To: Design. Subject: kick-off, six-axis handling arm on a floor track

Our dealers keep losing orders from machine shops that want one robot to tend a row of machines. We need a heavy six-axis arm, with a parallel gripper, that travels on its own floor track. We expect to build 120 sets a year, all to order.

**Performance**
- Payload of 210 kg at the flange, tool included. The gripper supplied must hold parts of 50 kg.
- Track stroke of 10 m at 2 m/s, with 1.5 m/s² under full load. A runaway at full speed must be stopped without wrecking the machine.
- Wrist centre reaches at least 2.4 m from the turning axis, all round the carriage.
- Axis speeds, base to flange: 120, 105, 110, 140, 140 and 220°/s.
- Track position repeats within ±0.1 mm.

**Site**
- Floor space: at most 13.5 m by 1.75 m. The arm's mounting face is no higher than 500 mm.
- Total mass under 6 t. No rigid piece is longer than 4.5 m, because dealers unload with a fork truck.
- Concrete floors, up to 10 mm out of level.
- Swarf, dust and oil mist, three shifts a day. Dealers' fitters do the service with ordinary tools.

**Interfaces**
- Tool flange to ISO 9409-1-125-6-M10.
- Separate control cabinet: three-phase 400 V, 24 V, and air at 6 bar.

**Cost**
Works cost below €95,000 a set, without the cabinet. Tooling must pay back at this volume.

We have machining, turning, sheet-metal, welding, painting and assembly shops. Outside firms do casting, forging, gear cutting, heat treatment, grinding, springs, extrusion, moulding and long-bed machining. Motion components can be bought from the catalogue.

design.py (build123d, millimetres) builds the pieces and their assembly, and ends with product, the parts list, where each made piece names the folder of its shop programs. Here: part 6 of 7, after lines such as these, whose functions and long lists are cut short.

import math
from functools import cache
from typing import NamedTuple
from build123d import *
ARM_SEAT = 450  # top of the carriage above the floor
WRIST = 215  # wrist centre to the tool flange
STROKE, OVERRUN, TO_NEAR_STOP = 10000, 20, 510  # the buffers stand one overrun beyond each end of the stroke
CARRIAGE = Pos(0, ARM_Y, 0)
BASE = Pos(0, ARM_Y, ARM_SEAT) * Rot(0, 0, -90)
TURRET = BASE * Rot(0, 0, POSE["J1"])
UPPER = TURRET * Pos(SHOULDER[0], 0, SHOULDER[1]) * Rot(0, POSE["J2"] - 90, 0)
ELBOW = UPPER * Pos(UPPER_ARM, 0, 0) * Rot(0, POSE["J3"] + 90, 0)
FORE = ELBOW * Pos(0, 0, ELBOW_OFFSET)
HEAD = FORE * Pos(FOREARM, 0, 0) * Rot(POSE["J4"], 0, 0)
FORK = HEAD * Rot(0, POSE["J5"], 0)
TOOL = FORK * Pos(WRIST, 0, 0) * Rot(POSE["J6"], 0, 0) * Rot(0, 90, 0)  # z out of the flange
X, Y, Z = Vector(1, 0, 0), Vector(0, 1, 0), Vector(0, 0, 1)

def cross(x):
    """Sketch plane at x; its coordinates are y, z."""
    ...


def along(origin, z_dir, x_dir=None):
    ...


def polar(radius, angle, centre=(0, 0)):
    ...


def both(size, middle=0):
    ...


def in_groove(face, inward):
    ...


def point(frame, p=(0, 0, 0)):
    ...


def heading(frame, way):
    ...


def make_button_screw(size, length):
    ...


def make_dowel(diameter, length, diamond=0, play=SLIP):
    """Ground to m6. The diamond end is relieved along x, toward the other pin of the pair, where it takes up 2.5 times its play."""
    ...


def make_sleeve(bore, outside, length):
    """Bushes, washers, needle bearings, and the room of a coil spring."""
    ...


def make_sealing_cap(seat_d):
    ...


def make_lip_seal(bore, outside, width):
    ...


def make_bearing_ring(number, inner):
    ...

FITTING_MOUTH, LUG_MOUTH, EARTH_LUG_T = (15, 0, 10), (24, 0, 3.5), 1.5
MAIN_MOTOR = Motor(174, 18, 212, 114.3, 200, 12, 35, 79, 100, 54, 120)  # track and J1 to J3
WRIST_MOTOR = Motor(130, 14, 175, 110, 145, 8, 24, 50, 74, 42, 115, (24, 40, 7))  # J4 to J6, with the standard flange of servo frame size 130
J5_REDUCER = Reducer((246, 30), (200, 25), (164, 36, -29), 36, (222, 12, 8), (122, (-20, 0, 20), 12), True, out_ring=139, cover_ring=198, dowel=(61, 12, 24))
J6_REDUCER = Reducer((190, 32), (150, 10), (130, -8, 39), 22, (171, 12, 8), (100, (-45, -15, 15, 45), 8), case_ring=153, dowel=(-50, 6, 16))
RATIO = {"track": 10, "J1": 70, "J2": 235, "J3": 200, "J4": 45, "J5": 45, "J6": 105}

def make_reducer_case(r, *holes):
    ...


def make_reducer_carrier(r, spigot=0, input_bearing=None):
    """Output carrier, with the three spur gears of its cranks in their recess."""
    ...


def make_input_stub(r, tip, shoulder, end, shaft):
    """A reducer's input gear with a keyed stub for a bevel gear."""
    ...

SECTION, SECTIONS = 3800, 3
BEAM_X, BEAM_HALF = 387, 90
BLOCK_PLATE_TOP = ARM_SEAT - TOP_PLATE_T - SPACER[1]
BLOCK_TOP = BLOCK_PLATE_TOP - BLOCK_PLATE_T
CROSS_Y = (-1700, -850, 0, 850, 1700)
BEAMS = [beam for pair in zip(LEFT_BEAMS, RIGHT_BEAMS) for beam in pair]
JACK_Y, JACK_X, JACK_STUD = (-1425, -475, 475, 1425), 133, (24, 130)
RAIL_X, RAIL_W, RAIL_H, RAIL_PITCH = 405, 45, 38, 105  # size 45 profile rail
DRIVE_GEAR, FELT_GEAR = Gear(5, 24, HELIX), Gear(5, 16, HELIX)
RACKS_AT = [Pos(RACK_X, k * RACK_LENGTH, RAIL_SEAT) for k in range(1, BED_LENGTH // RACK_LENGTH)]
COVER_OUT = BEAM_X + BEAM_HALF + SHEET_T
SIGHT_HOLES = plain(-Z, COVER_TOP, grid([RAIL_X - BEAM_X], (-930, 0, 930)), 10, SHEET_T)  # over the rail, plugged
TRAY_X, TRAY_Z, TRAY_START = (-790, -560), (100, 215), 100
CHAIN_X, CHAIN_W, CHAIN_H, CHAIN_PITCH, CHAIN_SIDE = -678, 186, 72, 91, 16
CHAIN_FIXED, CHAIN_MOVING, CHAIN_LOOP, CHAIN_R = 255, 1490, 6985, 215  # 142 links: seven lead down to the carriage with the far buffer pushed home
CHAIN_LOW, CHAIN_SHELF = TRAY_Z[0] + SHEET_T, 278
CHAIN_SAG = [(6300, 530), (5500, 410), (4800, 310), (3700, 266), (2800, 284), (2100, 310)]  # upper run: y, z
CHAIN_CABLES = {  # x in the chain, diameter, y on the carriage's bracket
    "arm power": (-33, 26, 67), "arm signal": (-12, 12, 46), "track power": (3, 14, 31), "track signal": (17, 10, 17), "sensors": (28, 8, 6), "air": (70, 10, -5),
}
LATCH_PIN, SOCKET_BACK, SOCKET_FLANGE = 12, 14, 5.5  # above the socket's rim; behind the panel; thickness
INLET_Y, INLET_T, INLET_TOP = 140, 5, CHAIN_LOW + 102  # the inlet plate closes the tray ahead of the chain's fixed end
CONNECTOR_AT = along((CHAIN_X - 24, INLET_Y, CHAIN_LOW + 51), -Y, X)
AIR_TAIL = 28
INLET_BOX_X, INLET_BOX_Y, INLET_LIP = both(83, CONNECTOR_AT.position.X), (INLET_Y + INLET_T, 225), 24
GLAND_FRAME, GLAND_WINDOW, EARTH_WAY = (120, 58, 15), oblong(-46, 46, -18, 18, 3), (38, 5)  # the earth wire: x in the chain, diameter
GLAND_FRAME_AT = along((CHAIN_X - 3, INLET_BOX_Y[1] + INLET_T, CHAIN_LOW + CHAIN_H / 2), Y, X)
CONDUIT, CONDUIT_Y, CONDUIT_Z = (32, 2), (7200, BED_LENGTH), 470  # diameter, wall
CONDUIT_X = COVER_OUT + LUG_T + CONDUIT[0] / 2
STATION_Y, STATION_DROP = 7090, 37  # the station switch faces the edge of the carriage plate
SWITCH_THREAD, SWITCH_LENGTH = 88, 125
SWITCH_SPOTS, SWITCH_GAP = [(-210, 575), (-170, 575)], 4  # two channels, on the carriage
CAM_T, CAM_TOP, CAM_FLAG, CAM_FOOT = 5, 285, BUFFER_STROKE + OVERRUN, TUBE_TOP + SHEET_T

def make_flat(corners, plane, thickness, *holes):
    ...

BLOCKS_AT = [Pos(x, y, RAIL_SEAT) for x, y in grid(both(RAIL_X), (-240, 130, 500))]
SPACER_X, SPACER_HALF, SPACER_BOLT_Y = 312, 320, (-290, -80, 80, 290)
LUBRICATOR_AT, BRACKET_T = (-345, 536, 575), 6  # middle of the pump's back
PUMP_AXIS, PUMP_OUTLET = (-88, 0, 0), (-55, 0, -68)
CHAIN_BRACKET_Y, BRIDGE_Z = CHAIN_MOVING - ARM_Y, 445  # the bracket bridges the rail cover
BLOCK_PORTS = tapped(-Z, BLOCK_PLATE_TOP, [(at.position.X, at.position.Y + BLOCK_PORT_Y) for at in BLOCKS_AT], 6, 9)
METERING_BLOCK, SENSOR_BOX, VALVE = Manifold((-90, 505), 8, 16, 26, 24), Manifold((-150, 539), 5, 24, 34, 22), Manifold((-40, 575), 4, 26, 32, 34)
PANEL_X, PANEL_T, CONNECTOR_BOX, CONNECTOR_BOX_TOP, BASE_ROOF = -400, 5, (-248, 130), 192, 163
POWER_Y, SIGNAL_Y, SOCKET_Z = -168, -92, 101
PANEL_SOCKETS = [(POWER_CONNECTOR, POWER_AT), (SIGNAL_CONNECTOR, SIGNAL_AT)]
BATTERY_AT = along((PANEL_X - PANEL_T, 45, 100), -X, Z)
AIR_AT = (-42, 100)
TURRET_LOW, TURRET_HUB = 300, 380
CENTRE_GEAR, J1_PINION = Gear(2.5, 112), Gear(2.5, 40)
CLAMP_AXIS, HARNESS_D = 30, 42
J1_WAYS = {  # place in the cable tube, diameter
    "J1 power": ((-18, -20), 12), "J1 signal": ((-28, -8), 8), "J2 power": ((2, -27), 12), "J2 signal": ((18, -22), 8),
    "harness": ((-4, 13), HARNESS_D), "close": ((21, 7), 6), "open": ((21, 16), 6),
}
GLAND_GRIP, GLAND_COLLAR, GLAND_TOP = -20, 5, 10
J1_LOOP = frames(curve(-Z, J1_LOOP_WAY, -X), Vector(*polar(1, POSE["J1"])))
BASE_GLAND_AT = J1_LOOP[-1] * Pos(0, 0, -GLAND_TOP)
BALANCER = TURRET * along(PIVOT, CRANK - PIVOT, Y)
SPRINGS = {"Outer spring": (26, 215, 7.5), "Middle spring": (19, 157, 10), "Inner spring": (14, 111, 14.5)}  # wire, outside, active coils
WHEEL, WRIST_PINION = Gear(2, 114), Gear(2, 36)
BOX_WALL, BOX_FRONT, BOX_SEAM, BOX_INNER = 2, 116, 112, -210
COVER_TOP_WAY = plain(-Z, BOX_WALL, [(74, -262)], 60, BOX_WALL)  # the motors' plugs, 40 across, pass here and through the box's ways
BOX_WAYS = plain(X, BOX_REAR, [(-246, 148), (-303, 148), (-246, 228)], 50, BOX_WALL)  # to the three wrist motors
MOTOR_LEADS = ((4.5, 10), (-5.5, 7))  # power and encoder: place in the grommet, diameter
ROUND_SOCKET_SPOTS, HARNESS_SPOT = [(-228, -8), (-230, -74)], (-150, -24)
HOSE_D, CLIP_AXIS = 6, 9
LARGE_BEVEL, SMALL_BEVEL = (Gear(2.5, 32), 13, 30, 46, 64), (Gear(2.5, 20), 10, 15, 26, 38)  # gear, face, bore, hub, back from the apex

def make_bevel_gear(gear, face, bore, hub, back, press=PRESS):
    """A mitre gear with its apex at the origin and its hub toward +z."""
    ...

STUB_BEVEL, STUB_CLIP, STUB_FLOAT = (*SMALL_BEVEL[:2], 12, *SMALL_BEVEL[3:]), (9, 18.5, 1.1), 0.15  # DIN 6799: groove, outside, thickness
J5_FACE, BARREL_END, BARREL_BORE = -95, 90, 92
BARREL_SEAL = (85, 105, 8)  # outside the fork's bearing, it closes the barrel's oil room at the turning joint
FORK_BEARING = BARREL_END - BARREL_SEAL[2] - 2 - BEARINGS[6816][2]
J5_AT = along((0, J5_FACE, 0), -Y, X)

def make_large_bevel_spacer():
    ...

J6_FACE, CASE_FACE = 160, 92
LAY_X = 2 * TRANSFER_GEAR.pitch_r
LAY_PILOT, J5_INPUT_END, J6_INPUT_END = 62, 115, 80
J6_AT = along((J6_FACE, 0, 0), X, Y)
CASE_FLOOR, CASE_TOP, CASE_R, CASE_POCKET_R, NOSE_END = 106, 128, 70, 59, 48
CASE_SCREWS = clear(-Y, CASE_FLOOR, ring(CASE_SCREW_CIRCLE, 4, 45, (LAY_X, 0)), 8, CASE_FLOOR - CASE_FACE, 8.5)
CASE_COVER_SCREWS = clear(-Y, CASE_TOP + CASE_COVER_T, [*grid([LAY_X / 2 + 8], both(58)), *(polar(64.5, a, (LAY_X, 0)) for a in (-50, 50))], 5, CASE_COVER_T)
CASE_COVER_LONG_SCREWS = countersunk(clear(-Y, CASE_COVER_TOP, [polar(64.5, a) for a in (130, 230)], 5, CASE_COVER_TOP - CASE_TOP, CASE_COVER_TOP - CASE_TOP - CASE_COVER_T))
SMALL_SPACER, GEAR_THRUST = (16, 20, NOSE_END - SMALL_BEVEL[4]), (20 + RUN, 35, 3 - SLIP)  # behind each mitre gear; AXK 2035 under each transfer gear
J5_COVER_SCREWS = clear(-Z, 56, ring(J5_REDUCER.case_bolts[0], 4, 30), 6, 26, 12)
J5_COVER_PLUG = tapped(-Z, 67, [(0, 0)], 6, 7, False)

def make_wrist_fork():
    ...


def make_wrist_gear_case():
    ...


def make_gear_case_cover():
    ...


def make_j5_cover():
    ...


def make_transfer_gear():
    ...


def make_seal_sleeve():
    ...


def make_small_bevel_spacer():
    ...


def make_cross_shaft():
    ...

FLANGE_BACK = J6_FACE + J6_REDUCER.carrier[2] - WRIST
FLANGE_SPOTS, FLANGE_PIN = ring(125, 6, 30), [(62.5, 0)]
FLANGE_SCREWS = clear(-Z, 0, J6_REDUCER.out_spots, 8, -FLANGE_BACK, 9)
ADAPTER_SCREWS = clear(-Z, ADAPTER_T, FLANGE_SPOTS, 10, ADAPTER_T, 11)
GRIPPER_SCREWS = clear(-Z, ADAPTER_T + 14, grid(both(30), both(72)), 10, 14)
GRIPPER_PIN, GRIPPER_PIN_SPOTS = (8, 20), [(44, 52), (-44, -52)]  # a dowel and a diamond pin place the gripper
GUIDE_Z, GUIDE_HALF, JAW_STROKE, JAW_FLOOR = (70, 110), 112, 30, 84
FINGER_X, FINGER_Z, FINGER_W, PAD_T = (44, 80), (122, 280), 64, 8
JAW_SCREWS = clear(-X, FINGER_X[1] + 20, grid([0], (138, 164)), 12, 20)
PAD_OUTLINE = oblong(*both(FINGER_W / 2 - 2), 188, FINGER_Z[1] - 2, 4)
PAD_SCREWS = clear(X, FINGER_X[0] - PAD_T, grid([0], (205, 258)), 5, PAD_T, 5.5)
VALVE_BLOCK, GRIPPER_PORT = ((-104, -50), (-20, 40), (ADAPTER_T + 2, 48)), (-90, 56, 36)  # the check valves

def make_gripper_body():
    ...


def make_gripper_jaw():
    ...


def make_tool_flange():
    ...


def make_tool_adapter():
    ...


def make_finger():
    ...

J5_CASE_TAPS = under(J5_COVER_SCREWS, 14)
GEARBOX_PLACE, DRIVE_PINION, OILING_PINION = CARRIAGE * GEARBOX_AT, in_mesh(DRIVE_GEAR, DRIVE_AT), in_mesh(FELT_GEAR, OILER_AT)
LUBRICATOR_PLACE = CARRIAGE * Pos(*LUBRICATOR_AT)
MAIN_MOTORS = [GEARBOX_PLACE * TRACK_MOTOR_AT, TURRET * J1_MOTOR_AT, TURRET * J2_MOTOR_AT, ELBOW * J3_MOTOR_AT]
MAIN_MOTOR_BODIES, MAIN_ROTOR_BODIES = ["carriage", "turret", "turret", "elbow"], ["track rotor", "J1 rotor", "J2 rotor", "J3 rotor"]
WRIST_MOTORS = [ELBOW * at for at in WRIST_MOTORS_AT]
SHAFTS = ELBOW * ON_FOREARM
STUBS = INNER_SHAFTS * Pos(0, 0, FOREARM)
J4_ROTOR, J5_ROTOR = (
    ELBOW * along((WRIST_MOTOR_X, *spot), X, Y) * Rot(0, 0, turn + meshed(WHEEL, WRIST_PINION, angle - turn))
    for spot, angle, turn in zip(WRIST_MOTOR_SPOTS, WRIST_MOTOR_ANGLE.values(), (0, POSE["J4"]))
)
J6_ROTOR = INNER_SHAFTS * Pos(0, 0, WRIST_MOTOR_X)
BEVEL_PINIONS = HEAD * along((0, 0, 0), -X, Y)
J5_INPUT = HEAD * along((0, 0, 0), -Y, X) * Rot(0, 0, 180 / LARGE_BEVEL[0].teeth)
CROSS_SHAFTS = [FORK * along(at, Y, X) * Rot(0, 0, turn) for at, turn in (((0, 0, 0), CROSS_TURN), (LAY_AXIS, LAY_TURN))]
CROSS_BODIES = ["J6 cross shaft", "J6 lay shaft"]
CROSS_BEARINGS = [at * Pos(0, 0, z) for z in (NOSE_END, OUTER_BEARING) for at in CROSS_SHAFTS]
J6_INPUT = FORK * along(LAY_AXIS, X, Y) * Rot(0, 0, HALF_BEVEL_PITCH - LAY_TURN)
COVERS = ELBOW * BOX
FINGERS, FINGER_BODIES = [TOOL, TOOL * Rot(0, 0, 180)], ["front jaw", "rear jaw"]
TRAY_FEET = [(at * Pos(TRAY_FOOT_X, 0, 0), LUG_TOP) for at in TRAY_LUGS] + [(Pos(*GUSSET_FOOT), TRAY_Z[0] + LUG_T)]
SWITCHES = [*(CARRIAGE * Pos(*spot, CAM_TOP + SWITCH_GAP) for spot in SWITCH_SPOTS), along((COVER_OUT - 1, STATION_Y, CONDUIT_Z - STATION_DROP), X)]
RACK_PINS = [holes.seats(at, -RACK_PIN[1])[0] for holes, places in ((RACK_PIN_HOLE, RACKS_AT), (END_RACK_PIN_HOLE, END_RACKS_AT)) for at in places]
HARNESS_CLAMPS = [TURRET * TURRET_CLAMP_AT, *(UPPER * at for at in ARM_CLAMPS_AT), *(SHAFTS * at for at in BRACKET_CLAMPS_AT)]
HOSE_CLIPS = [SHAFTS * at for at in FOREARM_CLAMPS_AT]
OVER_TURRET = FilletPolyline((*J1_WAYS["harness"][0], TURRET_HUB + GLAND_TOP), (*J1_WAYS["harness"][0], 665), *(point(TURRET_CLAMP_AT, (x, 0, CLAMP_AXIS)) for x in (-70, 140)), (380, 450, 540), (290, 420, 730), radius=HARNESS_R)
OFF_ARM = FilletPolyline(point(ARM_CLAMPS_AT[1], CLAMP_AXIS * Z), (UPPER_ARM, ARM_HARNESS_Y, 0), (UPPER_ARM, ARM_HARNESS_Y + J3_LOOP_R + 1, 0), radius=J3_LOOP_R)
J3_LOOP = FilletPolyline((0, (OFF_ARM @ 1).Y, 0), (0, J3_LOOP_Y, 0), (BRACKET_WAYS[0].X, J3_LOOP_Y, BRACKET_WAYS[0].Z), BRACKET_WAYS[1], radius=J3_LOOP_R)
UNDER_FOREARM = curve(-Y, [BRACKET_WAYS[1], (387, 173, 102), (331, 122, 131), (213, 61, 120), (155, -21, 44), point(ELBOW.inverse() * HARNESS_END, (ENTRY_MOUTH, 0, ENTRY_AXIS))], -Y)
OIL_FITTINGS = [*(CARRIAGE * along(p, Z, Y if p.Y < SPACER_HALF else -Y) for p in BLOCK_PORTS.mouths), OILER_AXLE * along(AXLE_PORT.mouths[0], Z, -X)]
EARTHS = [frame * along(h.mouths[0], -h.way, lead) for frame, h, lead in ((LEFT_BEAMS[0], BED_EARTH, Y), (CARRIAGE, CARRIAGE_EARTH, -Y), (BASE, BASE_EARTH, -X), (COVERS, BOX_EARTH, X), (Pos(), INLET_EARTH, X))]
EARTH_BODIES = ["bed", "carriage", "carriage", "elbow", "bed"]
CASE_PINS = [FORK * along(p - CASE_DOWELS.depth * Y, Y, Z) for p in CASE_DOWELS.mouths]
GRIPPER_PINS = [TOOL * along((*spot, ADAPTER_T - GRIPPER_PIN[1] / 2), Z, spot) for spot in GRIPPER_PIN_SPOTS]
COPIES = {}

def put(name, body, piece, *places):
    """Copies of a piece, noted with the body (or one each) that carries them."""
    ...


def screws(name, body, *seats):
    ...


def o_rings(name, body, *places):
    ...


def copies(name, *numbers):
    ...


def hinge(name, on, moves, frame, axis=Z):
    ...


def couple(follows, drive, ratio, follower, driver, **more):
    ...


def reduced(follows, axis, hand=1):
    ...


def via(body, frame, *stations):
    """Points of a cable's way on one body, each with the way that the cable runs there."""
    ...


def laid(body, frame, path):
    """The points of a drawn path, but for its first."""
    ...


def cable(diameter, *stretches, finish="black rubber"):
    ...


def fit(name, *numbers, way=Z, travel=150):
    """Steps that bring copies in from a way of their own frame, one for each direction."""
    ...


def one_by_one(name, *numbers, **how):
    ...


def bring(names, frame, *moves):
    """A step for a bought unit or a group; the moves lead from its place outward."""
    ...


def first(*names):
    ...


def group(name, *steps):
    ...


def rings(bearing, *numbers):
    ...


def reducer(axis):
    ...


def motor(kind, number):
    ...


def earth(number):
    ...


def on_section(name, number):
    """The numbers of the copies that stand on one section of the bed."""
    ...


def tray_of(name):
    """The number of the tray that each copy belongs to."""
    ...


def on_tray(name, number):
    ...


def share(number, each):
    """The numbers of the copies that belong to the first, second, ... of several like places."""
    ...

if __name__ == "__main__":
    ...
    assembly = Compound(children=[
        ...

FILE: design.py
        *put("Large bevel spacer", "J5 tube", make_large_bevel_spacer(), BEVEL_PINIONS * Pos(0, 0, LARGE_BEVEL[4])),  # Large bevel spacer
        *put("Small bevel spacer", CROSS_BODIES, make_small_bevel_spacer(), *(at * Pos(0, 0, SMALL_BEVEL[4]) for at in CROSS_SHAFTS)),  # Small bevel spacer
        *put("Large bevel gear", ["J5 tube", "J5 input"], make_bevel_gear(*LARGE_BEVEL), BEVEL_PINIONS, J5_INPUT),  # Large bevel gear
        *put("Stub bevel gear", "J6 shaft", make_bevel_gear(*STUB_BEVEL, 0), BEVEL_PINIONS),  # Stub bevel gear
        *put("Small bevel gear", [*CROSS_BODIES, "J6 input"], make_bevel_gear(*SMALL_BEVEL), *CROSS_SHAFTS, J6_INPUT),  # Small bevel gear
        *put("J5 reducer case", "fork", make_reducer_case(J5_REDUCER, J5_REDUCER.case_holes, J5_CASE_TAPS), FORK * J5_AT),  # J5 reducer case
        *put("J5 reducer carrier", "wrist", make_reducer_carrier(J5_REDUCER, BARREL_BORE, J5_INPUT_END + J5_FACE), HEAD * J5_AT),  # J5 reducer carrier
        *put("J5 reducer input", "J5 input", make_input_stub(J5_REDUCER, 41, LARGE_BEVEL[4], J5_INPUT_END, LARGE_BEVEL[2]), J5_INPUT),  # J5 reducer input
        *o_rings("J5 output O-ring", "wrist", HEAD * J5_AT * in_groove(J5_REDUCER.carrier[2], 1)),  # J5 output O-ring
        *o_rings("J5 cover O-ring", "fork", FORK * J5_AT * in_groove(J5_REDUCER.flange[1], -1)),  # J5 cover O-ring
        *screws("J5 case screw", "fork", J5_REDUCER.case_holes.seats(FORK * J5_AT)),  # J5 case screw
        *screws("J5 output screw", "wrist", J5_REDUCER.out_holes.seats(HEAD * J5_AT)),  # J5 output screw
        *put("J5 diamond pin", "wrist", make_dowel(*J5_REDUCER.dowel[1:], J5_REDUCER.dowel[2] / 2), J5_REDUCER.dowel_at(HEAD * J5_AT, 1)),  # J5 diamond pin
        *put("J5 cover", "fork", make_j5_cover(), FORK * J5_AT),  # J5 cover
        *screws("J5 cover screw", "fork", J5_COVER_SCREWS.seats(FORK * J5_AT)),  # J5 cover screw
        *put("Vent plug", "fork", make_button_screw(6, 6), *J5_COVER_PLUG.seats(FORK * J5_AT)),  # Vent plug
        *put("Wrist fork", "fork", make_wrist_fork(), FORK),  # Wrist fork
        *put("Wrist gear case", "fork", make_wrist_gear_case(), FORK),  # Wrist gear case
        *screws("Gear case screw", "fork", CASE_SCREWS.seats(FORK)),  # Gear case screw
        *put("Cross shaft", CROSS_BODIES, make_cross_shaft(), *CROSS_SHAFTS),  # Cross shaft
        *put("Gear thrust bearing", "fork", make_sleeve(*GEAR_THRUST), *(at * Pos(0, 0, CASE_FLOOR) for at in CROSS_SHAFTS)),  # Gear thrust bearing
        *put("Transfer gear", CROSS_BODIES, make_transfer_gear(), *CROSS_SHAFTS),  # Transfer gear
        *put("Cross bearing inner ring", CROSS_BODIES * 2, make_bearing_ring(6002, True), *CROSS_BEARINGS),  # Cross bearing inner ring
        *put("Cross bearing outer ring", "fork", make_bearing_ring(6002, False), *CROSS_BEARINGS),  # Cross bearing outer ring
        *put("Fork bearing inner ring", "fork", make_bearing_ring(6816, True), HEAD * along((0, FORK_BEARING, 0), Y)),  # Fork bearing inner ring
        *put("Fork bearing outer ring", "wrist", make_bearing_ring(6816, False), HEAD * along((0, FORK_BEARING, 0), Y)),  # Fork bearing outer ring
        *put("Barrel seal", "wrist", make_lip_seal(*BARREL_SEAL), HEAD * along((0, BARREL_END, 0), -Y)),  # Barrel seal
        *put("Seal sleeve", "fork", make_seal_sleeve(), FORK * along((0, 0, 0), Y)),  # Seal sleeve
        *put("Case dowel", "fork", make_dowel(5, 16), CASE_PINS[0]),  # Case dowel
        *put("Case diamond pin", "fork", make_dowel(5, 16, 6), CASE_PINS[1]),  # Case diamond pin
        *put("Gear case cover", "fork", make_gear_case_cover(), FORK),  # Gear case cover
        *screws("Case cover screw", "fork", CASE_COVER_SCREWS.seats(FORK), CASE_COVER_LONG_SCREWS.seats(FORK)),  # Case cover screw
        *put("J6 reducer case", "fork", make_reducer_case(J6_REDUCER, J6_REDUCER.case_holes), FORK * J6_AT),  # J6 reducer case
        *put("J6 reducer carrier", "flange", make_reducer_carrier(J6_REDUCER, 0, J6_INPUT_END + LAY_X - J6_FACE), TOOL * Pos(0, 0, J6_FACE - WRIST)),  # J6 reducer carrier
        *put("J6 reducer input", "J6 input", make_input_stub(J6_REDUCER, 19, SMALL_BEVEL[4], J6_INPUT_END, SMALL_BEVEL[2]), J6_INPUT),  # J6 reducer input
        *o_rings("J6 case O-ring", "fork", FORK * J6_AT * in_groove(0, 1)),  # J6 case O-ring
        *put("Small sealing cap", "flange", make_sealing_cap(J6_REDUCER.input_d), TOOL * Pos(0, 0, FLANGE_BACK)),  # Small sealing cap
        *screws("J6 case screw", "fork", J6_REDUCER.case_holes.seats(FORK * J6_AT)),  # J6 case screw
        *put("Flange diamond pin", "flange", make_dowel(*J6_REDUCER.dowel[1:], J6_REDUCER.dowel[2] / 2), J6_REDUCER.dowel_at(TOOL * Pos(0, 0, J6_FACE - WRIST), -1)),  # Flange diamond pin
        *put("Tool flange", "flange", make_tool_flange(), TOOL),  # Tool flange
        *screws("Flange screw", "flange", FLANGE_SCREWS.seats(TOOL)),  # Flange screw
        *put("Tool dowel", "flange", make_dowel(10, 32), TOOL * Pos(*FLANGE_PIN[0], -16)),  # Tool dowel
        *put("Tool adapter", "flange", make_tool_adapter(), TOOL),  # Tool adapter
        *screws("Adapter screw", "flange", ADAPTER_SCREWS.seats(TOOL)),  # Adapter screw
        *put("Gripper dowel", "flange", make_dowel(*GRIPPER_PIN), GRIPPER_PINS[0]),  # Gripper dowel
        *put("Gripper diamond pin", "flange", make_dowel(*GRIPPER_PIN, GRIPPER_PIN[1] / 2), GRIPPER_PINS[1]),  # Gripper diamond pin
        *put("Gripper body", "flange", make_gripper_body(), TOOL),  # Gripper body
        *screws("Gripper screw", "flange", GRIPPER_SCREWS.seats(TOOL)),  # Gripper screw
        *put("Gripper jaw", FINGER_BODIES, make_gripper_jaw(), *FINGERS),  # Gripper jaw
        *put("Finger", FINGER_BODIES, make_finger(), *FINGERS),  # Finger
        *screws("Finger screw", FINGER_BODIES, *map(JAW_SCREWS.seats, FINGERS)),  # Finger screw
        *put("Finger pad", FINGER_BODIES, make_flat(PAD_OUTLINE, cross(FINGER_X[0]), -PAD_T, PAD_SCREWS), *FINGERS),  # Finger pad
        *screws("Pad screw", FINGER_BODIES, *map(PAD_SCREWS.seats, FINGERS)),  # Pad screw
    ])


    bodies = {"bed": []}
    for piece, placed in COPIES.items():
        for copy, (carrier, _) in zip(copies(piece), placed):
            bodies.setdefault(carrier, []).append(copy)

    TRACK_RANGE = [-TO_NEAR_STOP, STROKE + 2 * OVERRUN - TO_NEAR_STOP]  # from buffer to buffer
    joints = [
        {"name": "track", "type": "slide", "on": "bed", "moves": "carriage", "at": point(CARRIAGE, (0, 0, BLOCK_TOP)), "axis": Y, "range": TRACK_RANGE},
        hinge("drive pinion", "carriage", "drive pinion", DRIVE_PINION),
        hinge("oiling pinion", "carriage", "oiling pinion", OILING_PINION),
        hinge("J1", "carriage", "turret", TURRET),
        hinge("J1 centre gear", "turret", "J1 centre gear", TURRET),
        hinge("J2", "turret", "upper arm", UPPER, Y),
        hinge("balancer swing", "turret", "balancer can", BALANCER, X),
        {"name": "balancer stroke", "type": "slide", "on": "balancer can", "moves": "balancer rod", "at": point(BALANCER), "axis": heading(BALANCER, Z)},
        hinge("J3", "upper arm", "elbow", ELBOW, Y),
        *(hinge(rotor, on, rotor, at) for rotor, on, at in zip(MAIN_ROTOR_BODIES, MAIN_MOTOR_BODIES, MAIN_MOTORS)),
        hinge("J4", "elbow", "wrist", HEAD, X),
        hinge("J4 tube", "elbow", "J4 tube", SHAFTS),
        hinge("J4 rotor", "elbow", "J4 rotor", J4_ROTOR),
        hinge("J5", "wrist", "fork", FORK, Y),
        hinge("J5 input", "fork", "J5 input", J5_INPUT),
        hinge("J5 tube", "wrist", "J5 tube", HEAD, X),
        hinge("J5 ball set", "elbow", "J5 ball set", J5_ROTOR),
        hinge("J5 rotor", "J5 ball set", "J5 rotor", J5_ROTOR),
        hinge("J6", "fork", "flange", TOOL),
        hinge("J6 input", "fork", "J6 input", J6_INPUT),
        *(hinge(shaft, "fork", shaft, at) for shaft, at in zip(CROSS_BODIES, CROSS_SHAFTS)),
        hinge("J6 ball set", "wrist", "J6 ball set", J6_ROTOR),
        hinge("J6 shaft", "J6 ball set", "J6 shaft", J6_ROTOR),
        *({"name": jaw, "type": "slide", "on": "flange", "moves": jaw, "at": point(at, (FINGER_X[1], 0, GUIDE_Z[1])), "axis": heading(at, -X), "range": [0, JAW_STROKE]} for jaw, at in zip(FINGER_BODIES, FINGERS)),
    ]

    # The wrist trains are differentials: the J5 motor turns with J4 too, the J6 motor with J4 and J5.
    # That share is counted up to the ball set of the motor's bearing, the axis's own share beyond it
    SPUR_STAGE = -WHEEL.teeth / WRIST_PINION.teeth
    couples = [
        couple("drive pinion", "track", -math.degrees(1 / DRIVE_GEAR.pitch_r), "Drive pinion-1", "Rack-2"),  # both pinions run over all thirteen racks in turn
        couple("oiling pinion", "track", -math.degrees(1 / FELT_GEAR.pitch_r), "Oiling pinion-1", "Rack-1"),
        couple("track rotor", "drive pinion", RATIO["track"], "Gearbox input-1", "Gearbox output-1", unit=True),
        reduced("J1 centre gear", "J1"),
        couple("J1 rotor", "J1 centre gear", CENTRE_GEAR.teeth / J1_PINION.teeth, "J1 pinion-1", "J1 centre gear-1"),
        reduced("J2 rotor", "J2"),
        reduced("J3 rotor", "J3", -1),
        reduced("J4 tube", "J4"),
        couple("J4 rotor", "J4 tube", SPUR_STAGE, "J4 pinion-1", "J4 wheel-1"),
        couple("J5 input", "J5", RATIO["J5"] + 1, "J5 reducer input-1", "J5 reducer carrier-1", unit=True),  # counted from the turning case
        couple("J5 tube", "J5", RATIO["J5"], "Large bevel gear-1", "Large bevel gear-2"),
        couple("J5 rotor", "J5 tube", SPUR_STAGE, "J5 pinion-1", "J5 wheel-1"),
        couple("J5 ball set", "J4", SPUR_STAGE, "J5 pinion-1", "J5 wheel-1"),
        reduced("J6 input", "J6"),
        couple("J6 lay shaft", "J6 input", -1, "Small bevel gear-2", "Small bevel gear-3"),
        couple("J6 cross shaft", "J6 lay shaft", -1, "Transfer gear-1", "Transfer gear-2"),
        couple("J6 shaft", "J6 cross shaft", 1, "Stub bevel gear-1", "Small bevel gear-1"),
        couple("J6 ball set", "J5", 1, "Stub bevel gear-1", "Small bevel gear-1"),
        couple("rear jaw", "front jaw", 1, "Gripper jaw-2", "Gripper jaw-1", unit=True),
    ]

    WORLD = Pos()
    bed_order = [
        *(group(
            f"beam {b}", first(f"Sole plate-{b}"), fit("Beam tube", b), fit("Splice plate", 2 * b - 1, way=-Y), fit("Splice plate", 2 * b, way=Y), fit("Seat plate", b),
            fit("Front seat pad", b), fit("Rear seat pad", b), fit("Cover strip", b), fit("Jack lug", *share(b, len(JACK_Y)), way=-Z),
        ) for b in range(1, len(BEAMS) + 1)),
        *(group(
            f"section {s}", first(f"@beam {2 * s - 1}"), fit("Cross member", *share(s, len(CROSS_Y)), way=X), bring([f"@beam {2 * s}"], WORLD, 150 * X),
            fit("Bed foot nut", *on_section("Bed foot nut", s)), fit("Bed foot", *on_section("Bed foot", s), way=-Z),
            fit("Jack nut", *on_section("Jack stud", s)), *(fit(name, *on_section(name, s), way=-Z) for name in ("Jack stud", "Floor plate")), fit("Jack nut", *on_section("Jack nut", s)[2 * len(JACK_Y):]),
        ) for s in range(1, SECTIONS + 1)),
        first("@section 1"), fit("Tray gusset", way=-X),
        *(fit("Splice dowel", s - 1) + fit("Splice diamond pin", s - 1) + bring([f"@section {s}"], WORLD, 200 * Y) for s in range(2, SECTIONS + 1)),
        *(bring([copy], WORLD, heading(at, 60 * Z), math.copysign(60, at.position.X - math.copysign(BEAM_X, at.position.X)) * X, 300 * Z)
          for name in ("Splice bolt", "Splice nut") for copy, (_, at) in zip(copies(name), COPIES[name])),
        fit("Buffer lug", way=X), fit("Floor sheet", 1, way=-Y, travel=SECTION), fit("Floor sheet", 3, way=Y, travel=SECTION), fit("Floor sheet", 2), fit("Floor screw"),
        fit("Guide rail", 1, 2), fit("Guide rail", 3, 4), fit("End rail"), fit("Rail screw"),
        *(fit("Rack", *range(k, len(RACKS_AT) + 1, 2)) for k in (1, 2)), fit("End rack"), fit("Rack screw"), fit("Rack dowel"), fit("Trip cam"), fit("Cam screw"),
    ]
    carriage_order = [
        *(fit("Guide block", k, k + 3, way=-Y, travel=1800) for k in (3, 2, 1)),
        group("carriage", first("Block plate-1"), fit("Striker bar", way=-Z), fit("Striker screw"), fit("Rack brush", way=-Z), fit("Brush screw"), fit("Limit switch", 1, 2), fit("Switch nut", 1, 2),
              fit("Metering block"), fit("Sensor box"), fit("Gripper valve"), fit("Manifold screw"), fit("Oil fitting", *share(1, len(BLOCKS_AT))), earth(2)),
        bring(["@carriage"], WORLD, 300 * Z), fit("Block screw"),
        group("track drive", first("Drive plate-1"), bring(["Gearbox case-1", "Gearbox output-1", "Gearbox input-1"], WORLD, 200 * Z), fit("Gearbox screw", travel=80),
              fit("Drive pinion", way=-Z), fit("Pinion washer", way=-Z), fit("Pinion screw")),
        bring(["@track drive"], WORLD, -12 * X, 300 * Z), fit("Drive plate screw", travel=100),
        group("track motor", motor("Main", 1)), bring(["@track motor"], MAIN_MOTORS[0], -150 * Z), fit("Main motor screw", *share(1, 4), travel=300),
        group("oiler", first("Oiler arm-1"), fit("Oiler axle", way=-Z), fit("Oiler nut"), fit("Oil fitting", len(OIL_FITTINGS)), fit("Oiling pinion", way=-Z), fit("Oiler washer"), fit("Oiler screw")),
        bring(["@oiler"], WORLD, -20 * X, -100 * Y, 250 * Z),
        fit("Lubricator bracket", travel=300), fit("Bracket screw", 1, 2, 5, 6),
        bring(["Lubricator pump-1", "Lubricator reservoir-1", "Lubricator lid-1"], WORLD, -150 * X), fit("Bracket screw", 7, 8),
        fit("Spacer bar"), fit("Carriage plate"), fit("Carriage screw"),
    ]
    cover_order = [
        fit("Stop block"), fit("Stop screw"), fit("Buffer", travel=60), fit("Rail cover", way=X, travel=200), fit("Cover screw"), fit("Sight plug", travel=8), fit("End plate", way=-Y), fit("End screw"), fit("End bolt"),
        fit("End guard"), fit("Cover top screw"), earth(1),
        *(group(
            f"tray {s}", first(f"Chain tray-{s}"), fit("Tray lug", *on_tray("Tray lug", s), way=-Z), fit("Tray stay", *on_tray("Tray stay", s), way=X),
            *(fit(name) for name in ("Inlet plate", "Inlet box", "Gland plate", "Tray edge", "Tray edge screw", "Gland frame", "Gland frame screw") if s == 1),
        ) for s in range(1, SECTIONS + 1)),
        *(bring([f"@tray {s}"], WORLD, -200 * X) for s in range(1, SECTIONS + 1)),
        bring(copies("Stay bolt"), WORLD, -30 * X, -60 * Y, 400 * Z), fit("Tray foot nut", *share(1, len(TRAY_FEET))), fit("Tray foot", way=-Z), fit("Tray foot nut", *share(2, len(TRAY_FEET))),
        fit("Chain bracket", travel=40), fit("Bracket screw", 3, 4), [{"put": ["Cable chain-1"], "in_place": "opened"}],
        *(bring([f"Earth {part}-5"], WORLD, -30 * Y, 20 * X, 100 * Z) for part in ("lug", "screw")),
        bring(copies("Supply connector"), WORLD, -16 * Y, 200 * Z), bring(copies("Connector screw", *share(1, 4)), WORLD, -12 * Y, 2 * X, -100 * Y), fit("Air coupling"),
        fit("Inlet gasket"), fit("Inlet lid"), fit("Inlet lid screw"), fit("Chain sleeve"), fit("Chain washer"), fit("Chain screw"), fit("Chain nut", travel=30),
        [{"put": copies("Cable tie"), "in_place": "tied"}],
        group("conduit", first("Switch conduit-1"), fit("Conduit post", way=-X), fit("Switch plate", way=-X), fit("Conduit hoop"), fit("Conduit cap", travel=30), fit("Limit switch", 3), fit("Switch nut", 3)),
        bring(["@conduit"], WORLD, 100 * X), fit("Post screw"),
    ]
    turret_order = [
        group("J1 gearing", first(*reducer("J1")), fit("J1 output O-ring"), fit("J1 centre gear"), fit("Centre gear screw"), bring(rings("Centre bearing"), WORLD, 50 * Z)),
        group("base clamp", first("Base clamp-1"), fit("Cable gland", 2)),
        group("J1 motor", motor("Main", 2), fit("J1 pinion"), fit("Short shaft screw", 1)),
        group(
            "turret", first("Turret-1"), bring(["@J1 gearing"], WORLD, -150 * Z), fit("J1 output screw"), fit("Cable tube", travel=300), fit("Cable gland", 1), fit("Grease nipple", 1, 2), fit("Port plug", 1, 2, 9),
            fit("Arm base", way=-Z), fit("J1 case screw", travel=250), fit("Cone screw", travel=60), bring(["@base clamp"], BASE, -200 * X), fit("Base clamp screw"),
            one_by_one("Eye bolt"), fit("J1 stop nut"), fit("J1 stop bolt"), fit("Connector panel", way=-X), fit("Panel screw"), fit("Panel grommet"), fit("Battery box"),
            *(bring([f"{kind} socket-1", f"{kind} plug-1"], BASE, -100 * X) for kind in ("Power", "Panel")), fit("Socket screw"), fit("Connector screw", *share(2, 4)), fit("Drain pipe"), earth(3),
        ),
        fit("Base dowel"), fit("Base diamond pin"), bring(["@turret"], WORLD, 400 * Z), one_by_one("Base bolt", travel=100),
        bring(["@J1 motor"], WORLD, 300 * Z), fit("Main motor screw", *share(2, 4), travel=300), fit("Fork pocket", way=Y), fit("Pocket screw", travel=250), fit("Stop pad", travel=40),
        group("J2 gearing", first(*reducer("J2")[:2]), fit("J2 case O-ring", way=-Z), fit("Large sealing cap", 1)),
        fit("Input seal", 1, way=-Z), bring(["@J2 gearing"], TURRET, 400 * Y), fit("J2 case screw"),
        group("J2 motor", motor("Main", 3), fit("J2 reducer input"), fit("Input gear screw", 1)),
        bring(["@J2 motor"], TURRET, -150 * Y), fit("Main motor screw", *share(3, 4), travel=300),
        bring(["Upper arm-1"], TURRET, 10 * Y, 600 * Z), fit("J2 output screw", travel=200),
        # A press pushes the rear cap home against the springs, and an M20 bolt through the cap then sets the rod's length until the crank pin is in; the steps leave both tools out
        group("piston", first("Balancer rod-1"), fit("Balancer piston", travel=700)),
        group(
            "balancer", first("Balancer can-1"), fit("Balancer front cap"), fit("Trunnion boss"), fit("Trunnion bush"), fit("Rod bush"), *(fit(name, way=-Z, travel=500) for name in SPRINGS),
            bring(["@piston"], BALANCER, -900 * Z), fit("Rod eye", way=Y), fit("Eye pin"), fit("Eye bush"), fit("Balancer rear cap", way=-Z), fit("Can screw"),
        ),
        bring(["@balancer"], BALANCER, -900 * Z), fit("Trunnion pin", travel=80), fit("Trunnion screw", travel=40), fit("Crank pin"), fit("Crank screw"), fit("Jack plug"),
    ]
    elbow_order = [
        group("J4 tube", first("J4 drive tube-1"), fit("J4 spline end"), fit("Tube bush", 1, way=-Z, travel=550), fit("Tube bush", 2, travel=550), fit("Steady screw", *share(2, 6)),
              fit("Tube key", 1), fit("J4 wheel", way=-Z), fit("J5 hub seal")),
        group("J5 hub", first("J5 wheel-1"), bring(rings("J5 tube bearing"), SHAFTS, 80 * Z)),
        group("J5 tube", first("J5 drive tube-1"), fit("J5 spline end"), fit("Steady bush", 1, way=-Z, travel=550), fit("Steady bush", 2, travel=550), fit("Steady screw", *share(1, 6)),
              fit("Shaft seal", 1, way=-Z), fit("Needle bearing", 1, way=-Z), fit("Tube key", 2), bring(["@J5 hub"], SHAFTS, -120 * Z)),
        # The J4 wheel lies on a ring anvil, and a split plate between the two wheels pushes the bearing's outer ring home
        group("drive tubes", first("@J4 tube"), bring(["@J5 tube"], SHAFTS, -1700 * Z)),
        group("J3 motor", motor("Main", 4), fit("J3 reducer input"), fit("Input gear screw", 2, travel=250)),
        group("J4 motor", motor("Wrist", 1), fit("J4 pinion"), fit("Long shaft screw")),
        group("J5 motor", motor("Wrist", 2), fit("J5 pinion"), fit("Short shaft screw", 2)),
        group("J6 motor", motor("Wrist", 3)),
        group("J6 shaft", first("J6 drive shaft-1"), fit("J6 spline end"), fit("Shaft thrust bearing", 1), fit("Shaft key", 1), fit("J6 coupling", way=-Z)),
        group("J3 gearing", first(*reducer("J3")[:2]), fit("J3 case O-ring", way=-Z), fit("Large sealing cap", 2)),
        group("motor plate", first("Motor plate-1"), fit("Plate O-ring"), fit("Oil plug", 1, 2)),
        group("forearm", first("Forearm-1"), fit("Forearm O-ring", way=-Z), fit("J4 tube seal"), fit("Grease nipple", 5), fit("Port plug", 3)),
        group(
            "elbow", first("Elbow housing-1"), fit("Grease nipple", 3, 4), one_by_one("Drain plug", travel=400), fit("Oil plug", 3), fit("Wall plug"), fit("Corner screw"), fit("J3 stop pad", travel=30), fit("J4 hub seal", way=-Z),
            fit("Input seal", 2, way=-Z), bring(["@J3 gearing"], ELBOW, 350 * Y), fit("J3 case screw"),
            bring(["@J3 motor"], ELBOW, -400 * Y), fit("Main motor screw", *share(4, 4), travel=300), bring(rings("J4 tube bearing"), ELBOW, 150 * X), fit("Retainer washer"), fit("Retainer screw"),
            *(bring([shaft], ELBOW, -1700 * X) for shaft in ("@drive tubes", "@J6 shaft")),
            fit("Plate dowel"), fit("Plate diamond pin"), bring(["@motor plate"], ELBOW, -150 * X), fit("Motor plate screw"),
            *(bring([f"@{axis} motor"], ELBOW, -200 * X) for axis in ("J4", "J5", "J6")), fit("Wrist motor screw", travel=250),
            bring(["@forearm"], ELBOW, 1400 * X), one_by_one("Forearm washer"), one_by_one("Forearm screw"),
        ),
        bring(["@elbow"], ELBOW, -100 * Y), fit("J3 output screw", travel=200),
        group("motor cover", first("Motor cover-1"), fit("Motor cover end", way=-Z), fit("Motor cover top"), fit("Connector plate", way=X),
              fit("Sheet screw", *share(1, 4)), fit("Sheet nut", *share(1, 4), travel=30), fit("Round socket"), fit("Harness elbow"), fit("Harness band", travel=30),
              fit("Socket nut", travel=30), fit("Harness nut", travel=30), fit("Blanking plug"), fit("Cover grommet"), fit("Spare cap"), fit("Blanking screw", *share(1, 3))),
        group("junction box", first("Junction box-1"), fit("Box grommet", travel=30), fit("Box hatch", way=X), fit("Sheet screw", 5, 6), fit("Sheet nut", 5, 6, travel=30), fit("Blanking screw", *share(2, 3))),
        bring(["@motor cover"], COVERS, -350 * Y), bring(["@junction box"], COVERS, 10 * Z, -200 * Y), fit("Box spacer"), earth(4), fit("Junction lid", way=-Y), fit("Box screw"),
        group("harness bracket", first("Harness bracket-1"), fit("Harness clamp", 4, 5), fit("Clamp screw", *range(7, 11))), bring(["@harness bracket"], SHAFTS, 150 * X), fit("Bracket screw", 9, 10),
        fit("Harness clamp", 1, 2, 3, travel=80), fit("Hose clip", travel=60), fit("Clamp screw", *range(1, 7), 11, 12, travel=70),
        [{"put": copies("Harness tie"), "in_place": "tied"}],
    ]
    wrist_order = [
        group("J6 stub", first("J6 stub-1"), fit("Stub washer")),
        group(
            "stubs", first("J5 stub-1"), fit("Needle bearing", 2, way=-Z), fit("Shaft seal", 2), fit("Needle bearing", 3), bring(rings("Stub bearing"), STUBS, -60 * Z), bring(rings("Neck bearing"), STUBS, 90 * Z),
            fit("Large bevel spacer", way=-Z), fit("Stub key"),
        ),

        group("J4 gearing", first(*reducer("J4")), fit("J4 case O-ring", way=-Z), fit("J4 output O-ring")),
        group(
            "wrist body", first("Wrist body-1"), fit("Neck seal", way=-Z, travel=200), bring(["@stubs"], STUBS, -250 * Z), fit("Neck sleeve", way=-Z),
            bring(["Large bevel gear-1"], HEAD, 46 * X, 150 * Y), bring(["@J6 stub"], STUBS, -250 * Z), bring(["Shaft thrust bearing-2"], HEAD, 40 * X, 150 * Y),
            bring(["Mitre key-1"], HEAD, 4 * Y, 25 * X, 150 * Y), bring(["Stub bevel gear-1"], HEAD, 24 * X, 150 * Y), bring(["Stub clip-1"], HEAD, 150 * Y),
            bring(rings("Fork bearing"), HEAD, 80 * Y), fit("Barrel seal", way=-Z),
            bring(["@J4 gearing"], STUBS, -150 * Z), one_by_one("J4 output screw", travel=60), fit("Port plug", 4, 5),
        ),
        bring(["@wrist body"], HEAD, 300 * X), fit("J4 case screw"), fit("Grease nipple", 6),
        bring(["Wrist fork-1"], FORK, -13 * Y, 300 * X), fit("J5 diamond pin"),
        group("J5 gearing", first(*reducer("J5")), fit("J5 output O-ring", way=-Z), fit("J5 cover O-ring"), fit("Large bevel gear", 2, way=-Z)),
        bring(["@J5 gearing"], FORK, -150 * Y), fit("J5 case screw"), fit("J5 output screw"), fit("J5 cover"), fit("J5 cover screw"), fit("Vent plug"),
        *(group(f"cross shaft {k}", first(f"Cross shaft-{k}"), fit("Shaft key", 2 * k + 1), fit("Transfer gear", k), bring(rings("Cross bearing", k + 2), FORK, 60 * Y)) for k in (1, 2)),
        group(
            "gear case", first("Wrist gear case-1"), fit("Seal sleeve", way=-Z), *(bring(rings("Cross bearing", k), FORK, -60 * Y) for k in (1, 2)), fit("Case dowel"), fit("Case diamond pin"), fit("Gear thrust bearing"),
            *(bring([f"@cross shaft {k}"], FORK, 150 * Y) for k in (1, 2)), fit("Small bevel spacer", way=-Z), fit("Shaft key", 2, 4, travel=30), fit("Small bevel gear", 1, 2, way=-Z),
        ),
        bring(["@gear case"], FORK, 150 * Y), fit("Gear case screw"), fit("Gear case cover", way=Y), fit("Case cover screw"),
        group("J6 gearing", first(*reducer("J6")), fit("Small bevel gear", 3, way=-Z), fit("J6 case O-ring", way=-Z), fit("Small sealing cap"), fit("Flange diamond pin")),
        bring(["@J6 gearing"], FORK, 100 * X), fit("J6 case screw", travel=60), fit("Tool flange", travel=60), fit("Flange screw", travel=60), fit("Filler plug", travel=40), fit("Port plug", 6, 7, 8, travel=40),
        fit("Tool dowel", travel=60), fit("Tool adapter", travel=60), fit("Adapter screw", travel=60), fit("Gripper dowel", travel=60), fit("Gripper diamond pin", travel=60),
        *(group(f"finger {k}", first(f"Finger-{k}"), fit("Finger pad", k, way=-X), fit("Pad screw", *share(k, 2))) for k in (1, 2)),
        group("gripper", first("Gripper body-1", *copies("Gripper jaw")), *(bring([f"@finger {k}"], TOOL, 100 * Z) for k in (1, 2)), fit("Finger screw")),
        bring(["@gripper"], TOOL, 12 * Z, -300 * X), one_by_one("Gripper screw", travel=60),
    ]

    def pairs(kind, name, other, numbers):
        """Joins each copy of a piece to the copy of the other with the given number."""
        return [[copy, f"{other}-{k}", kind] for copy, k in zip(copies(name), numbers, strict=True)]

    def spread(count, each=1):
        return [k // each + 1 for k in range(count * each)]

    joins = [
        *(join for name, other in (("Beam tube", "Sole plate"), ("Seat plate", "Beam tube")) for join in pairs("weld", name, other, spread(len(BEAMS)))),
        *(join for name in ("Front seat pad", "Rear seat pad", "Cover strip") for join in pairs("weld", name, "Seat plate", spread(len(BEAMS)))),
        *pairs("weld", "Splice plate", "Beam tube", spread(len(BEAMS), 2)),
        *pairs("weld", "Jack lug", "Sole plate", spread(len(BEAMS), len(JACK_Y))),
        *pairs("weld", "Buffer lug", "Seat plate", (1, len(BEAMS) - 1)),
        *pairs("press", "Splice dowel", "Splice plate", [4 * s for s in range(1, SECTIONS)]),
        *pairs("press", "Splice diamond pin", "Splice plate", [4 * s - 3 for s in range(1, SECTIONS)]),
        *pairs("press", "Rack dowel", "Seat plate", [2 * math.ceil(at.position.Y / SECTION) for at in RACK_PINS]),
        *(join for hand in (0, 1) for join in pairs("weld", "Cross member", "Beam tube", [2 * s - hand for s in spread(SECTIONS, len(CROSS_Y))])),
        *(join for name in ("Tray lug", "Tray stay") for join in pairs("weld", name, "Chain tray", tray_of(name))),
        *([copy, f"{other}-1", kind] for kind, name, other in (
            ("weld", "Tray gusset", "Sole plate"), ("weld", "Conduit post", "Switch conduit"), ("weld", "Switch plate", "Switch conduit"), ("weld", "Balancer front cap", "Balancer can"),
            ("weld", "Trunnion boss", "Balancer can"), ("weld", "Motor cover end", "Motor cover"), ("weld", "Inlet plate", "Chain tray"), ("weld", "Conduit hoop", "Switch conduit"),
            ("weld", "Motor cover top", "Motor cover"), ("weld", "Inlet box", "Inlet plate"), ("weld", "Gland plate", "Inlet box"), ("weld", "Tray edge", "Chain tray"),
            ("press", "Barrel seal", "Wrist body"), ("press", "Seal sleeve", "Wrist gear case"), ("press", "J5 diamond pin", "Wrist body"), ("press", "Flange diamond pin", "J6 reducer carrier"),
            ("press", "Gripper dowel", "Tool adapter"), ("press", "Gripper diamond pin", "Tool adapter"), ("snap", "Stub clip", "J6 stub"), ("snap", "Cover grommet", "Motor cover top"),
            ("weld", "J4 spline end", "J4 drive tube"), ("weld", "J5 spline end", "J5 drive tube"), ("weld", "J6 spline end", "J6 drive shaft"),
            ("press", "Rod bush", "Balancer front cap"), ("press", "Eye bush", "Rod eye"), ("press", "Cable tube", "Turret"),
            ("press", "Base diamond pin", "Carriage plate"), ("press", "Plate dowel", "Elbow housing"), ("press", "Plate diamond pin", "Elbow housing"),
            ("press", "Case dowel", "Wrist gear case"), ("press", "Case diamond pin", "Wrist gear case"), ("press", "Small sealing cap", "J6 reducer carrier"),
            ("tie", "Cable tie", "Chain bracket"), ("clamp", "Harness band", "Harness elbow"),
            ("press", "Base dowel", "Carriage plate"), ("press", "Tool dowel", "Tool flange"), ("press", "Balancer piston", "Balancer rod"), ("press", "Eye pin", "Rod eye"),
            ("press", "Centre bearing inner ring", "J1 centre gear"), ("press", "Centre bearing outer ring", "Turret"),
            ("press", "J4 tube bearing inner ring", "J4 wheel"), ("press", "J4 tube bearing outer ring", "Elbow housing"),
            ("press", "J5 tube bearing inner ring", "J5 wheel"), ("press", "J5 tube bearing outer ring", "J4 wheel"),
            ("press", "Neck bearing inner ring", "J5 stub"), ("press", "Neck bearing outer ring", "Wrist body"),
            ("press", "Fork bearing inner ring", "Wrist gear case"), ("press", "Fork bearing outer ring", "Wrist body"),
            ("press", "Stub bearing inner ring", "J5 stub"), ("press", "Stub bearing outer ring", "Wrist body"),
            ("press", "J4 wheel", "J4 drive tube"), ("press", "J5 wheel", "J5 drive tube"), ("press", "J6 coupling", "J6 drive shaft"), ("press", "Conduit cap", "Switch conduit"),
            ("press", "J4 hub seal", "Elbow housing"), ("press", "J5 hub seal", "J4 wheel"), ("press", "J4 tube seal", "Forearm"), ("press", "Neck seal", "Wrist body"),
            ("snap", "Blanking plug", "Motor cover end"), ("snap", "Panel grommet", "Connector panel"), ("snap", "Box grommet", "Junction box"), ("snap", "Spare cap", "Motor cover"),
        ) for copy in copies(name)),
        ["Cable gland-1", "Cable tube-1", "press"],
        ["Cable gland-2", "Base clamp-1", "clamp"],
        *pairs("snap", "Sight plug", "Rail cover", spread(len(BEAMS), len(SIGHT_HOLES.mouths))),
        *pairs("press", "Wrist motor seal", "Wrist motor stator", spread(len(WRIST_MOTORS))),
        *pairs("press", "Transfer gear", "Cross shaft", spread(2)),
        *pairs("press", "Trunnion bush", "Trunnion boss", spread(2)),
        *pairs("press", "Cross bearing inner ring", "Cross shaft", spread(2) * 2),
        *([copy, other, "press"] for name, others in {
            "Cross bearing outer ring": ["Wrist gear case-1"] * 2 + ["Gear case cover-1"] * 2,
            "Large sealing cap": ["J2 reducer carrier-1", "J3 reducer carrier-1"],
            "Input seal": ["Turret-1", "Elbow housing-1"],
            "Needle bearing": ["J5 drive tube-1", "J5 stub-1", "J5 stub-1"],
            "Shaft seal": ["J5 drive tube-1", "J5 stub-1"],
            "Large bevel gear": ["J5 stub-1", "J5 reducer input-1"],
            "Small bevel gear": [*copies("Cross shaft"), "J6 reducer input-1"],
        }.items() for copy, other in zip(copies(name), others)),
    ]

    def in_chain(name, *onward, start=INLET_Y + SOCKET_BACK, **more):
        """From the supply connector round the chain's loop, out of its moving end, up onto the bracket and over the rail cover."""
        across, d, lane = CHAIN_CABLES[name]
        x, y, low, high, bridge = CHAIN_X + across, CHAIN_BRACKET_Y + lane, CHAIN_LOW + CHAIN_H / 2, CHAIN_SHELF + CHAIN_H / 2, BRIDGE_Z + (BRACKET_T + d + 1) / 2
        loop = [((x, *polar(CHAIN_R, a, (CHAIN_LOOP, low + CHAIN_R))), (0, *polar(1, a + 90))) for a in range(-90, 91, 45)]
        sag = [((x, *here), (0, after[0] - before[0], after[1] - before[1])) for before, here, after in zip([loop[-1][0][1:], *CHAIN_SAG], CHAIN_SAG[:-2], CHAIN_SAG[1:])]
        bracket = via(
            "carriage", CARRIAGE, ((x, CHAIN_BRACKET_Y + 2 * CHAIN_PITCH, high), -Y), ((x, CHAIN_BRACKET_Y, high), -Y), ((x, CHAIN_BRACKET_Y - 95, high + 95), Z),
            ((x + 35, y - 50, 490), (1, 1.3, 0)), ((-520, y, bridge), X), ((-330, y, bridge), X),
        )
        return cable(d, via("bed", WORLD, ((x, start, low), Y), *loop, *sag), bracket, *onward, **more)

    def on_carriage(*stations):
        return via("carriage", CARRIAGE, *stations)

    def into(manifold, k, way=-Z):
        return via("carriage", CARRIAGE * manifold.at, (manifold.port(k), way))

    def to_panel(connector, place):
        return via("carriage", BASE * place, (connector.top * Z, -Z))

    def through_j1(name, y, z):
        """From the panel through the base clamp, round the loop and up the hollow reducer."""
        spot = J1_WAYS[name][0]
        loop = [station for at in (BASE_GLAND_AT * Pos(0, 0, GLAND_GRIP), *reversed(J1_LOOP)) for station in via("carriage", BASE * at, (spot, Z))]
        return via("carriage", BASE, ((PANEL_X + 9, y, z), X)) + loop + via("turret", TURRET, *(((*spot, TURRET_HUB + h), Z) for h in (GLAND_GRIP, GLAND_TOP)))

    def earth_wire(k, *stretches):
        return cable(5, *stretches, via(EARTH_BODIES[k], EARTHS[k], (LUG_MOUTH, -X)), finish="#5a9a2e plastic")

    def hose(diameter, *stretches):
        return cable(diameter, *stretches, finish="black plastic")

    def to_block(k):
        """Oil line from the metering block round the end of a spacer bar to a guide block."""
        port, row = BLOCK_PORTS.mouths[k], k % 3
        hand, y, z = math.copysign(1, port.X), SPACER_HALF + 15 + 10 * row, BLOCK_PLATE_TOP + FITTING_MOUTH[2]
        start = point(METERING_BLOCK.at, METERING_BLOCK.port(k + 1))
        bypass = [((hand * (RAIL_X - 18), along_bed, z), -Y) for along_bed in (280, 40) if row == 0]
        way = on_carriage((start + (0, -22, 20), -Y), ((start.X, y + 45, z + 6), -Y), ((start.X + 45 * hand, y, z), X * hand), ((hand * 345, y, z), X * hand), *bypass)
        return hose(4, into(METERING_BLOCK, k + 1, Z), way, via("carriage", OIL_FITTINGS[k], (FITTING_MOUTH, -X)))

    def plugged(body, frame, plug, lead=45):
        return via(body, frame, (Vector(plug) + lead * X, -X), (plug, -X))

    def up_to_box(lane, spot):
        """From the harness's end, side by side past the J3 motor, and through the grommet in the junction box's floor."""
        way = COVER_TOP_WAY.mouths[0]
        return via("elbow", COVERS, ((BOX_FRONT - 6, *HARNESS_SPOT), (-0.5, -0.5, 1)), ((101, -195 - 11 * lane, 42), (0, -0.6, 1)), ((way.X + spot[0], way.Y + spot[1], BOX_SEAM), Z))

    def through_box(k, offset):
        mouth, (u, v) = BOX_WAYS.mouths[k] + offset * Y, polar(11, math.copysign(150 - 60 * k, offset))
        corner = Vector(COVER_TOP_WAY.mouths[0].X + u, COVER_TOP_WAY.mouths[0].Y + v, mouth.Z)
        onward = (mouth + 30 * X - corner).normalized()
        return up_to_box(k + 3 * (offset < 0), (u, v)) + via("elbow", COVERS, (corner + 36 * onward, onward), (mouth + 6 * X, -X), (mouth - 10 * X, -X))

    def through(body, places, height):
        return [station for at in places for station in via(body, at, ((0, 0, height), X))]

    HARNESS_BEND = (14, 140, 518)  # the gripper's hoses enter the harness here
    SWITCH_TOP = CAM_TOP + SWITCH_GAP + SWITCH_LENGTH
    EARTH_X, EARTH_Z = CHAIN_X + EARTH_WAY[0], GLAND_FRAME_AT.position.Z
    cables = [
        in_chain("arm power", on_carriage(((-95, 477, 464), X), ((0, 575, 505), (0, 1, 0.3)), ((-90, 670, 545), (-1, 0, 0.1)), ((POWER_Y, 590, ARM_SEAT + SOCKET_Z), -Y)), to_panel(*PANEL_SOCKETS[0])),
        in_chain("arm signal", on_carriage(((-125, 456, 462), (1, 0, 0.2)), ((-5, 530, 545), (0, 1, 0.5)), ((-55, 595, 570), -X), ((SIGNAL_Y, 540, ARM_SEAT + SOCKET_Z), -Y)), to_panel(*PANEL_SOCKETS[1])),
        in_chain("air", on_carriage(((-205, 440, 432), (1, 1, 0)), ((-115, 575, 465), (1, 1, 0))), into(VALVE, 0), start=INLET_Y + AIR_TAIL, finish="black plastic"),
        in_chain("track power", on_carriage(((0, 441, 456), X), ((70, 560, 500), (0, 1, 0.4)), ((-10, 760, 580), (-0.3, 1, 0.5))), plugged("carriage", MAIN_MOTORS[0], MAIN_MOTOR.power_plug)),
        in_chain("track signal", on_carriage(((10, 427, 454), X), ((88, 560, 500), (0, 1, 0.4)), ((40, 840, 570), (-0.2, 1, 0.3))), plugged("carriage", MAIN_MOTORS[0], MAIN_MOTOR.signal_plug)),
        in_chain("sensors", on_carriage(((-250, 450, 432), (0.6, 1, 0)), ((-212, 520, 432), (0.5, 1, 0))), into(SENSOR_BOX, 0)),
        *(hose(
            HOSE_D, into(VALVE, k + 1, Z), on_carriage(((x, 560, 442), -Y), ((x + 25, 462, 470), (0, -0.3, 1))), via("carriage", BASE, ((PANEL_X - 20, x, AIR_AT[1]), X)),
            through_j1(name, x, AIR_AT[1]), via("turret", TURRET, (Vector(HARNESS_BEND) + (12, 0, 7 * k), Y)),
        ) for k, (name, x) in enumerate(zip(("close", "open"), both(HOSE_D / 2, AIR_AT[0])))),
        cable(12, through_j1("J1 power", -135, 80), via("turret", TURRET, ((-70, -40, 480), (-1, -0.3, 1)), ((-250, -110, 600), (-0.3, -1, 0.4))), plugged("turret", MAIN_MOTORS[1], MAIN_MOTOR.power_plug, 25)),
        cable(8, through_j1("J1 signal", SIGNAL_Y, 80), via("turret", TURRET, ((-70, -20, 510), (-1, -0.3, 1.5)), ((-190, -120, 670), (-0.2, -1, 0.5))), plugged("turret", MAIN_MOTORS[1], MAIN_MOTOR.signal_plug, 20)),
        cable(12, through_j1("J2 power", -135, 138), via("turret", TURRET, ((50, -90, 490), (0.2, -1, 0.3)), ((70, -250, 495), (0.3, -1, 0)), ((240, -375, 465), (1, -0.3, 0))), plugged("turret", MAIN_MOTORS[2], MAIN_MOTOR.power_plug, 20)),
        cable(8, through_j1("J2 signal", SIGNAL_Y, 122), via("turret", TURRET, ((64, -90, 500), (0.2, -1, 0.3)), ((84, -250, 512), (0.3, -1, 0)), ((250, -435, 525), (1, -0.4, 0))), plugged("turret", MAIN_MOTORS[2], MAIN_MOTOR.signal_plug, 20)),
        cable(
            HARNESS_D, through_j1("harness", -158, 110), laid("turret", TURRET, OVER_TURRET), through("upper arm", HARNESS_CLAMPS[1:3], CLAMP_AXIS),
            laid("upper arm", UPPER, OFF_ARM), laid("elbow", ELBOW, J3_LOOP), laid("elbow", ELBOW, UNDER_FOREARM),
            finish="#77797c plastic",
        ),
        cable(12, via("elbow", COVERS, ((BOX_FRONT - 6, *HARNESS_SPOT), (-1, 0, -2)), ((98, -175, -80), (-0.1, -0.5, -1)), ((30, -245, -172), (-1, -0.4, 0))), plugged("elbow", MAIN_MOTORS[3], MAIN_MOTOR.power_plug, 10)),
        cable(8, via("elbow", COVERS, ((BOX_FRONT - 6, *HARNESS_SPOT), (-1, -2, 0)), ((97, -250, -42), -Y), ((40, -325, -118), -X)), plugged("elbow", MAIN_MOTORS[3], MAIN_MOTOR.signal_plug, 8)),
        *(cable(d, through_box(k, offset), via("elbow", ELBOW, *((Vector(p) + offset * Vector(4, 1, 0), way) for p, way in stations)), plugged("elbow", WRIST_MOTORS[k], plug, 15))
          for k, stations in enumerate(([((-260, -220, -20), (-1, 0.3, -0.8)), ((-410, -70, -95), Y)], [((-280, -280, 40), (-1, 0.6, -0.8)), ((-415, -130, -55), Y)], [((-350, -210, 215), (-1, 0.5, 0))]))
          for (offset, d), plug in zip(MOTOR_LEADS, (WRIST_MOTOR.power_plug, WRIST_MOTOR.signal_plug))),
        *(cable(6, via("elbow", COVERS, ((BOX_FRONT - 6, *HARNESS_SPOT), (-1, -1.5, 0)), ((BOX_FRONT - 6, *spot), (1, -1.5, 0)))) for spot in ROUND_SOCKET_SPOTS),
        *(hose(
            HOSE_D, via("elbow", ELBOW, ((425 + shift, 235, 95), (0.3, -1, 0)), ((490 + shift, 135 + shift, 125), (1, -0.6, 0.6))), through("elbow", HOSE_CLIPS, CLIP_AXIS + shift),
            via("elbow", FORE, ((1030, 150 + shift, -50), (1, 0.2, -0.6)), ((1150, 180 + shift, -170), (1, 0, -1))),
            via("flange", TOOL, ((-95 + shift, 140, 25), (0, -1, 0.2)), (Vector(GRIPPER_PORT) + shift * X, -Y)),
        ) for shift in both(HOSE_D / 2)),
        hose(6, via("carriage", LUBRICATOR_PLACE, (PUMP_OUTLET, -Z)), on_carriage(((-350, LUBRICATOR_AT[1] - 8, 465), X), ((-175, 508, 430), X)), into(METERING_BLOCK, 0)),
        *map(to_block, range(len(BLOCKS_AT))),
        hose(4, into(METERING_BLOCK, 7, Z), on_carriage(((-34, 483, 422), -Y), ((0, 340, 395), -Y), ((150, -350, 395), -Y)), via("carriage", OIL_FITTINGS[-1], (FITTING_MOUTH, -X))),
        *(cable(5, on_carriage(((x, y, SWITCH_TOP), Z), ((x + 35, y - 20, SWITCH_TOP + 28), (2, -1, 0))), into(SENSOR_BOX, k + 1)) for k, (x, y) in enumerate(SWITCH_SPOTS)),
        cable(6, via("carriage", LUBRICATOR_PLACE, ((-45, -58, -8), -Y)), on_carriage(((-400, 455, 535), -Z), ((-385, 520, 490), (0.3, 1, 0)), ((-340, 552, 485), X), ((-165, 550, 455), (1, 0, -0.4))), into(SENSOR_BOX, 3)),
        cable(5, into(VALVE, 3, Z), on_carriage(((-45, 575, 462), (-2, -1, 0))), into(SENSOR_BOX, 4)),
        earth_wire(0, via("bed", WORLD, ((EARTH_X - 6, INLET_Y + SOCKET_BACK, EARTH_Z + 12), Y), *(((EARTH_X, INLET_BOX_Y[1] + y, EARTH_Z), Y) for y in (0, 20)),
                          ((EARTH_X, 278, 175), Z), ((TRAY_X[1], 250, TRAY_Z[1] + 20), (1, -0.5, 0)), ((-490, 215, 160), (0, 0.2, -1)))),
        earth_wire(4, via("bed", CONNECTOR_AT, ((20, 28, -SOCKET_BACK), -Z))),
        earth_wire(1, on_carriage(((-320, 441, 456), X), ((-275, 460, 405), (0.6, 0.4, -1)))),
        earth_wire(2, via("carriage", BASE, ((-465, POWER_Y, 165), Z))),
        earth_wire(3, up_to_box(6, (0, 0)), via("elbow", COVERS, ((54, -226, 222), (-1, 0.3, 0.4)))),
        cable(5, via("bed", SWITCHES[2], ((0, 0, SWITCH_LENGTH), Z)), via("bed", WORLD, ((COVER_OUT + 165, STATION_Y + 35, CONDUIT_Z - 20), Y), ((COVER_OUT + 90, STATION_Y + 60, CONDUIT_Z), -X), *(((CONDUIT_X, y, CONDUIT_Z), Y) for y in CONDUIT_Y))),
        cable(5, via("carriage", BASE * BATTERY_AT, ((0, 0, -2 * PANEL_T), -Z)), via("carriage", BASE, ((-335, -30, 130), -Y), ((PANEL_X + 9, SIGNAL_Y, 100), -X))),
    ]
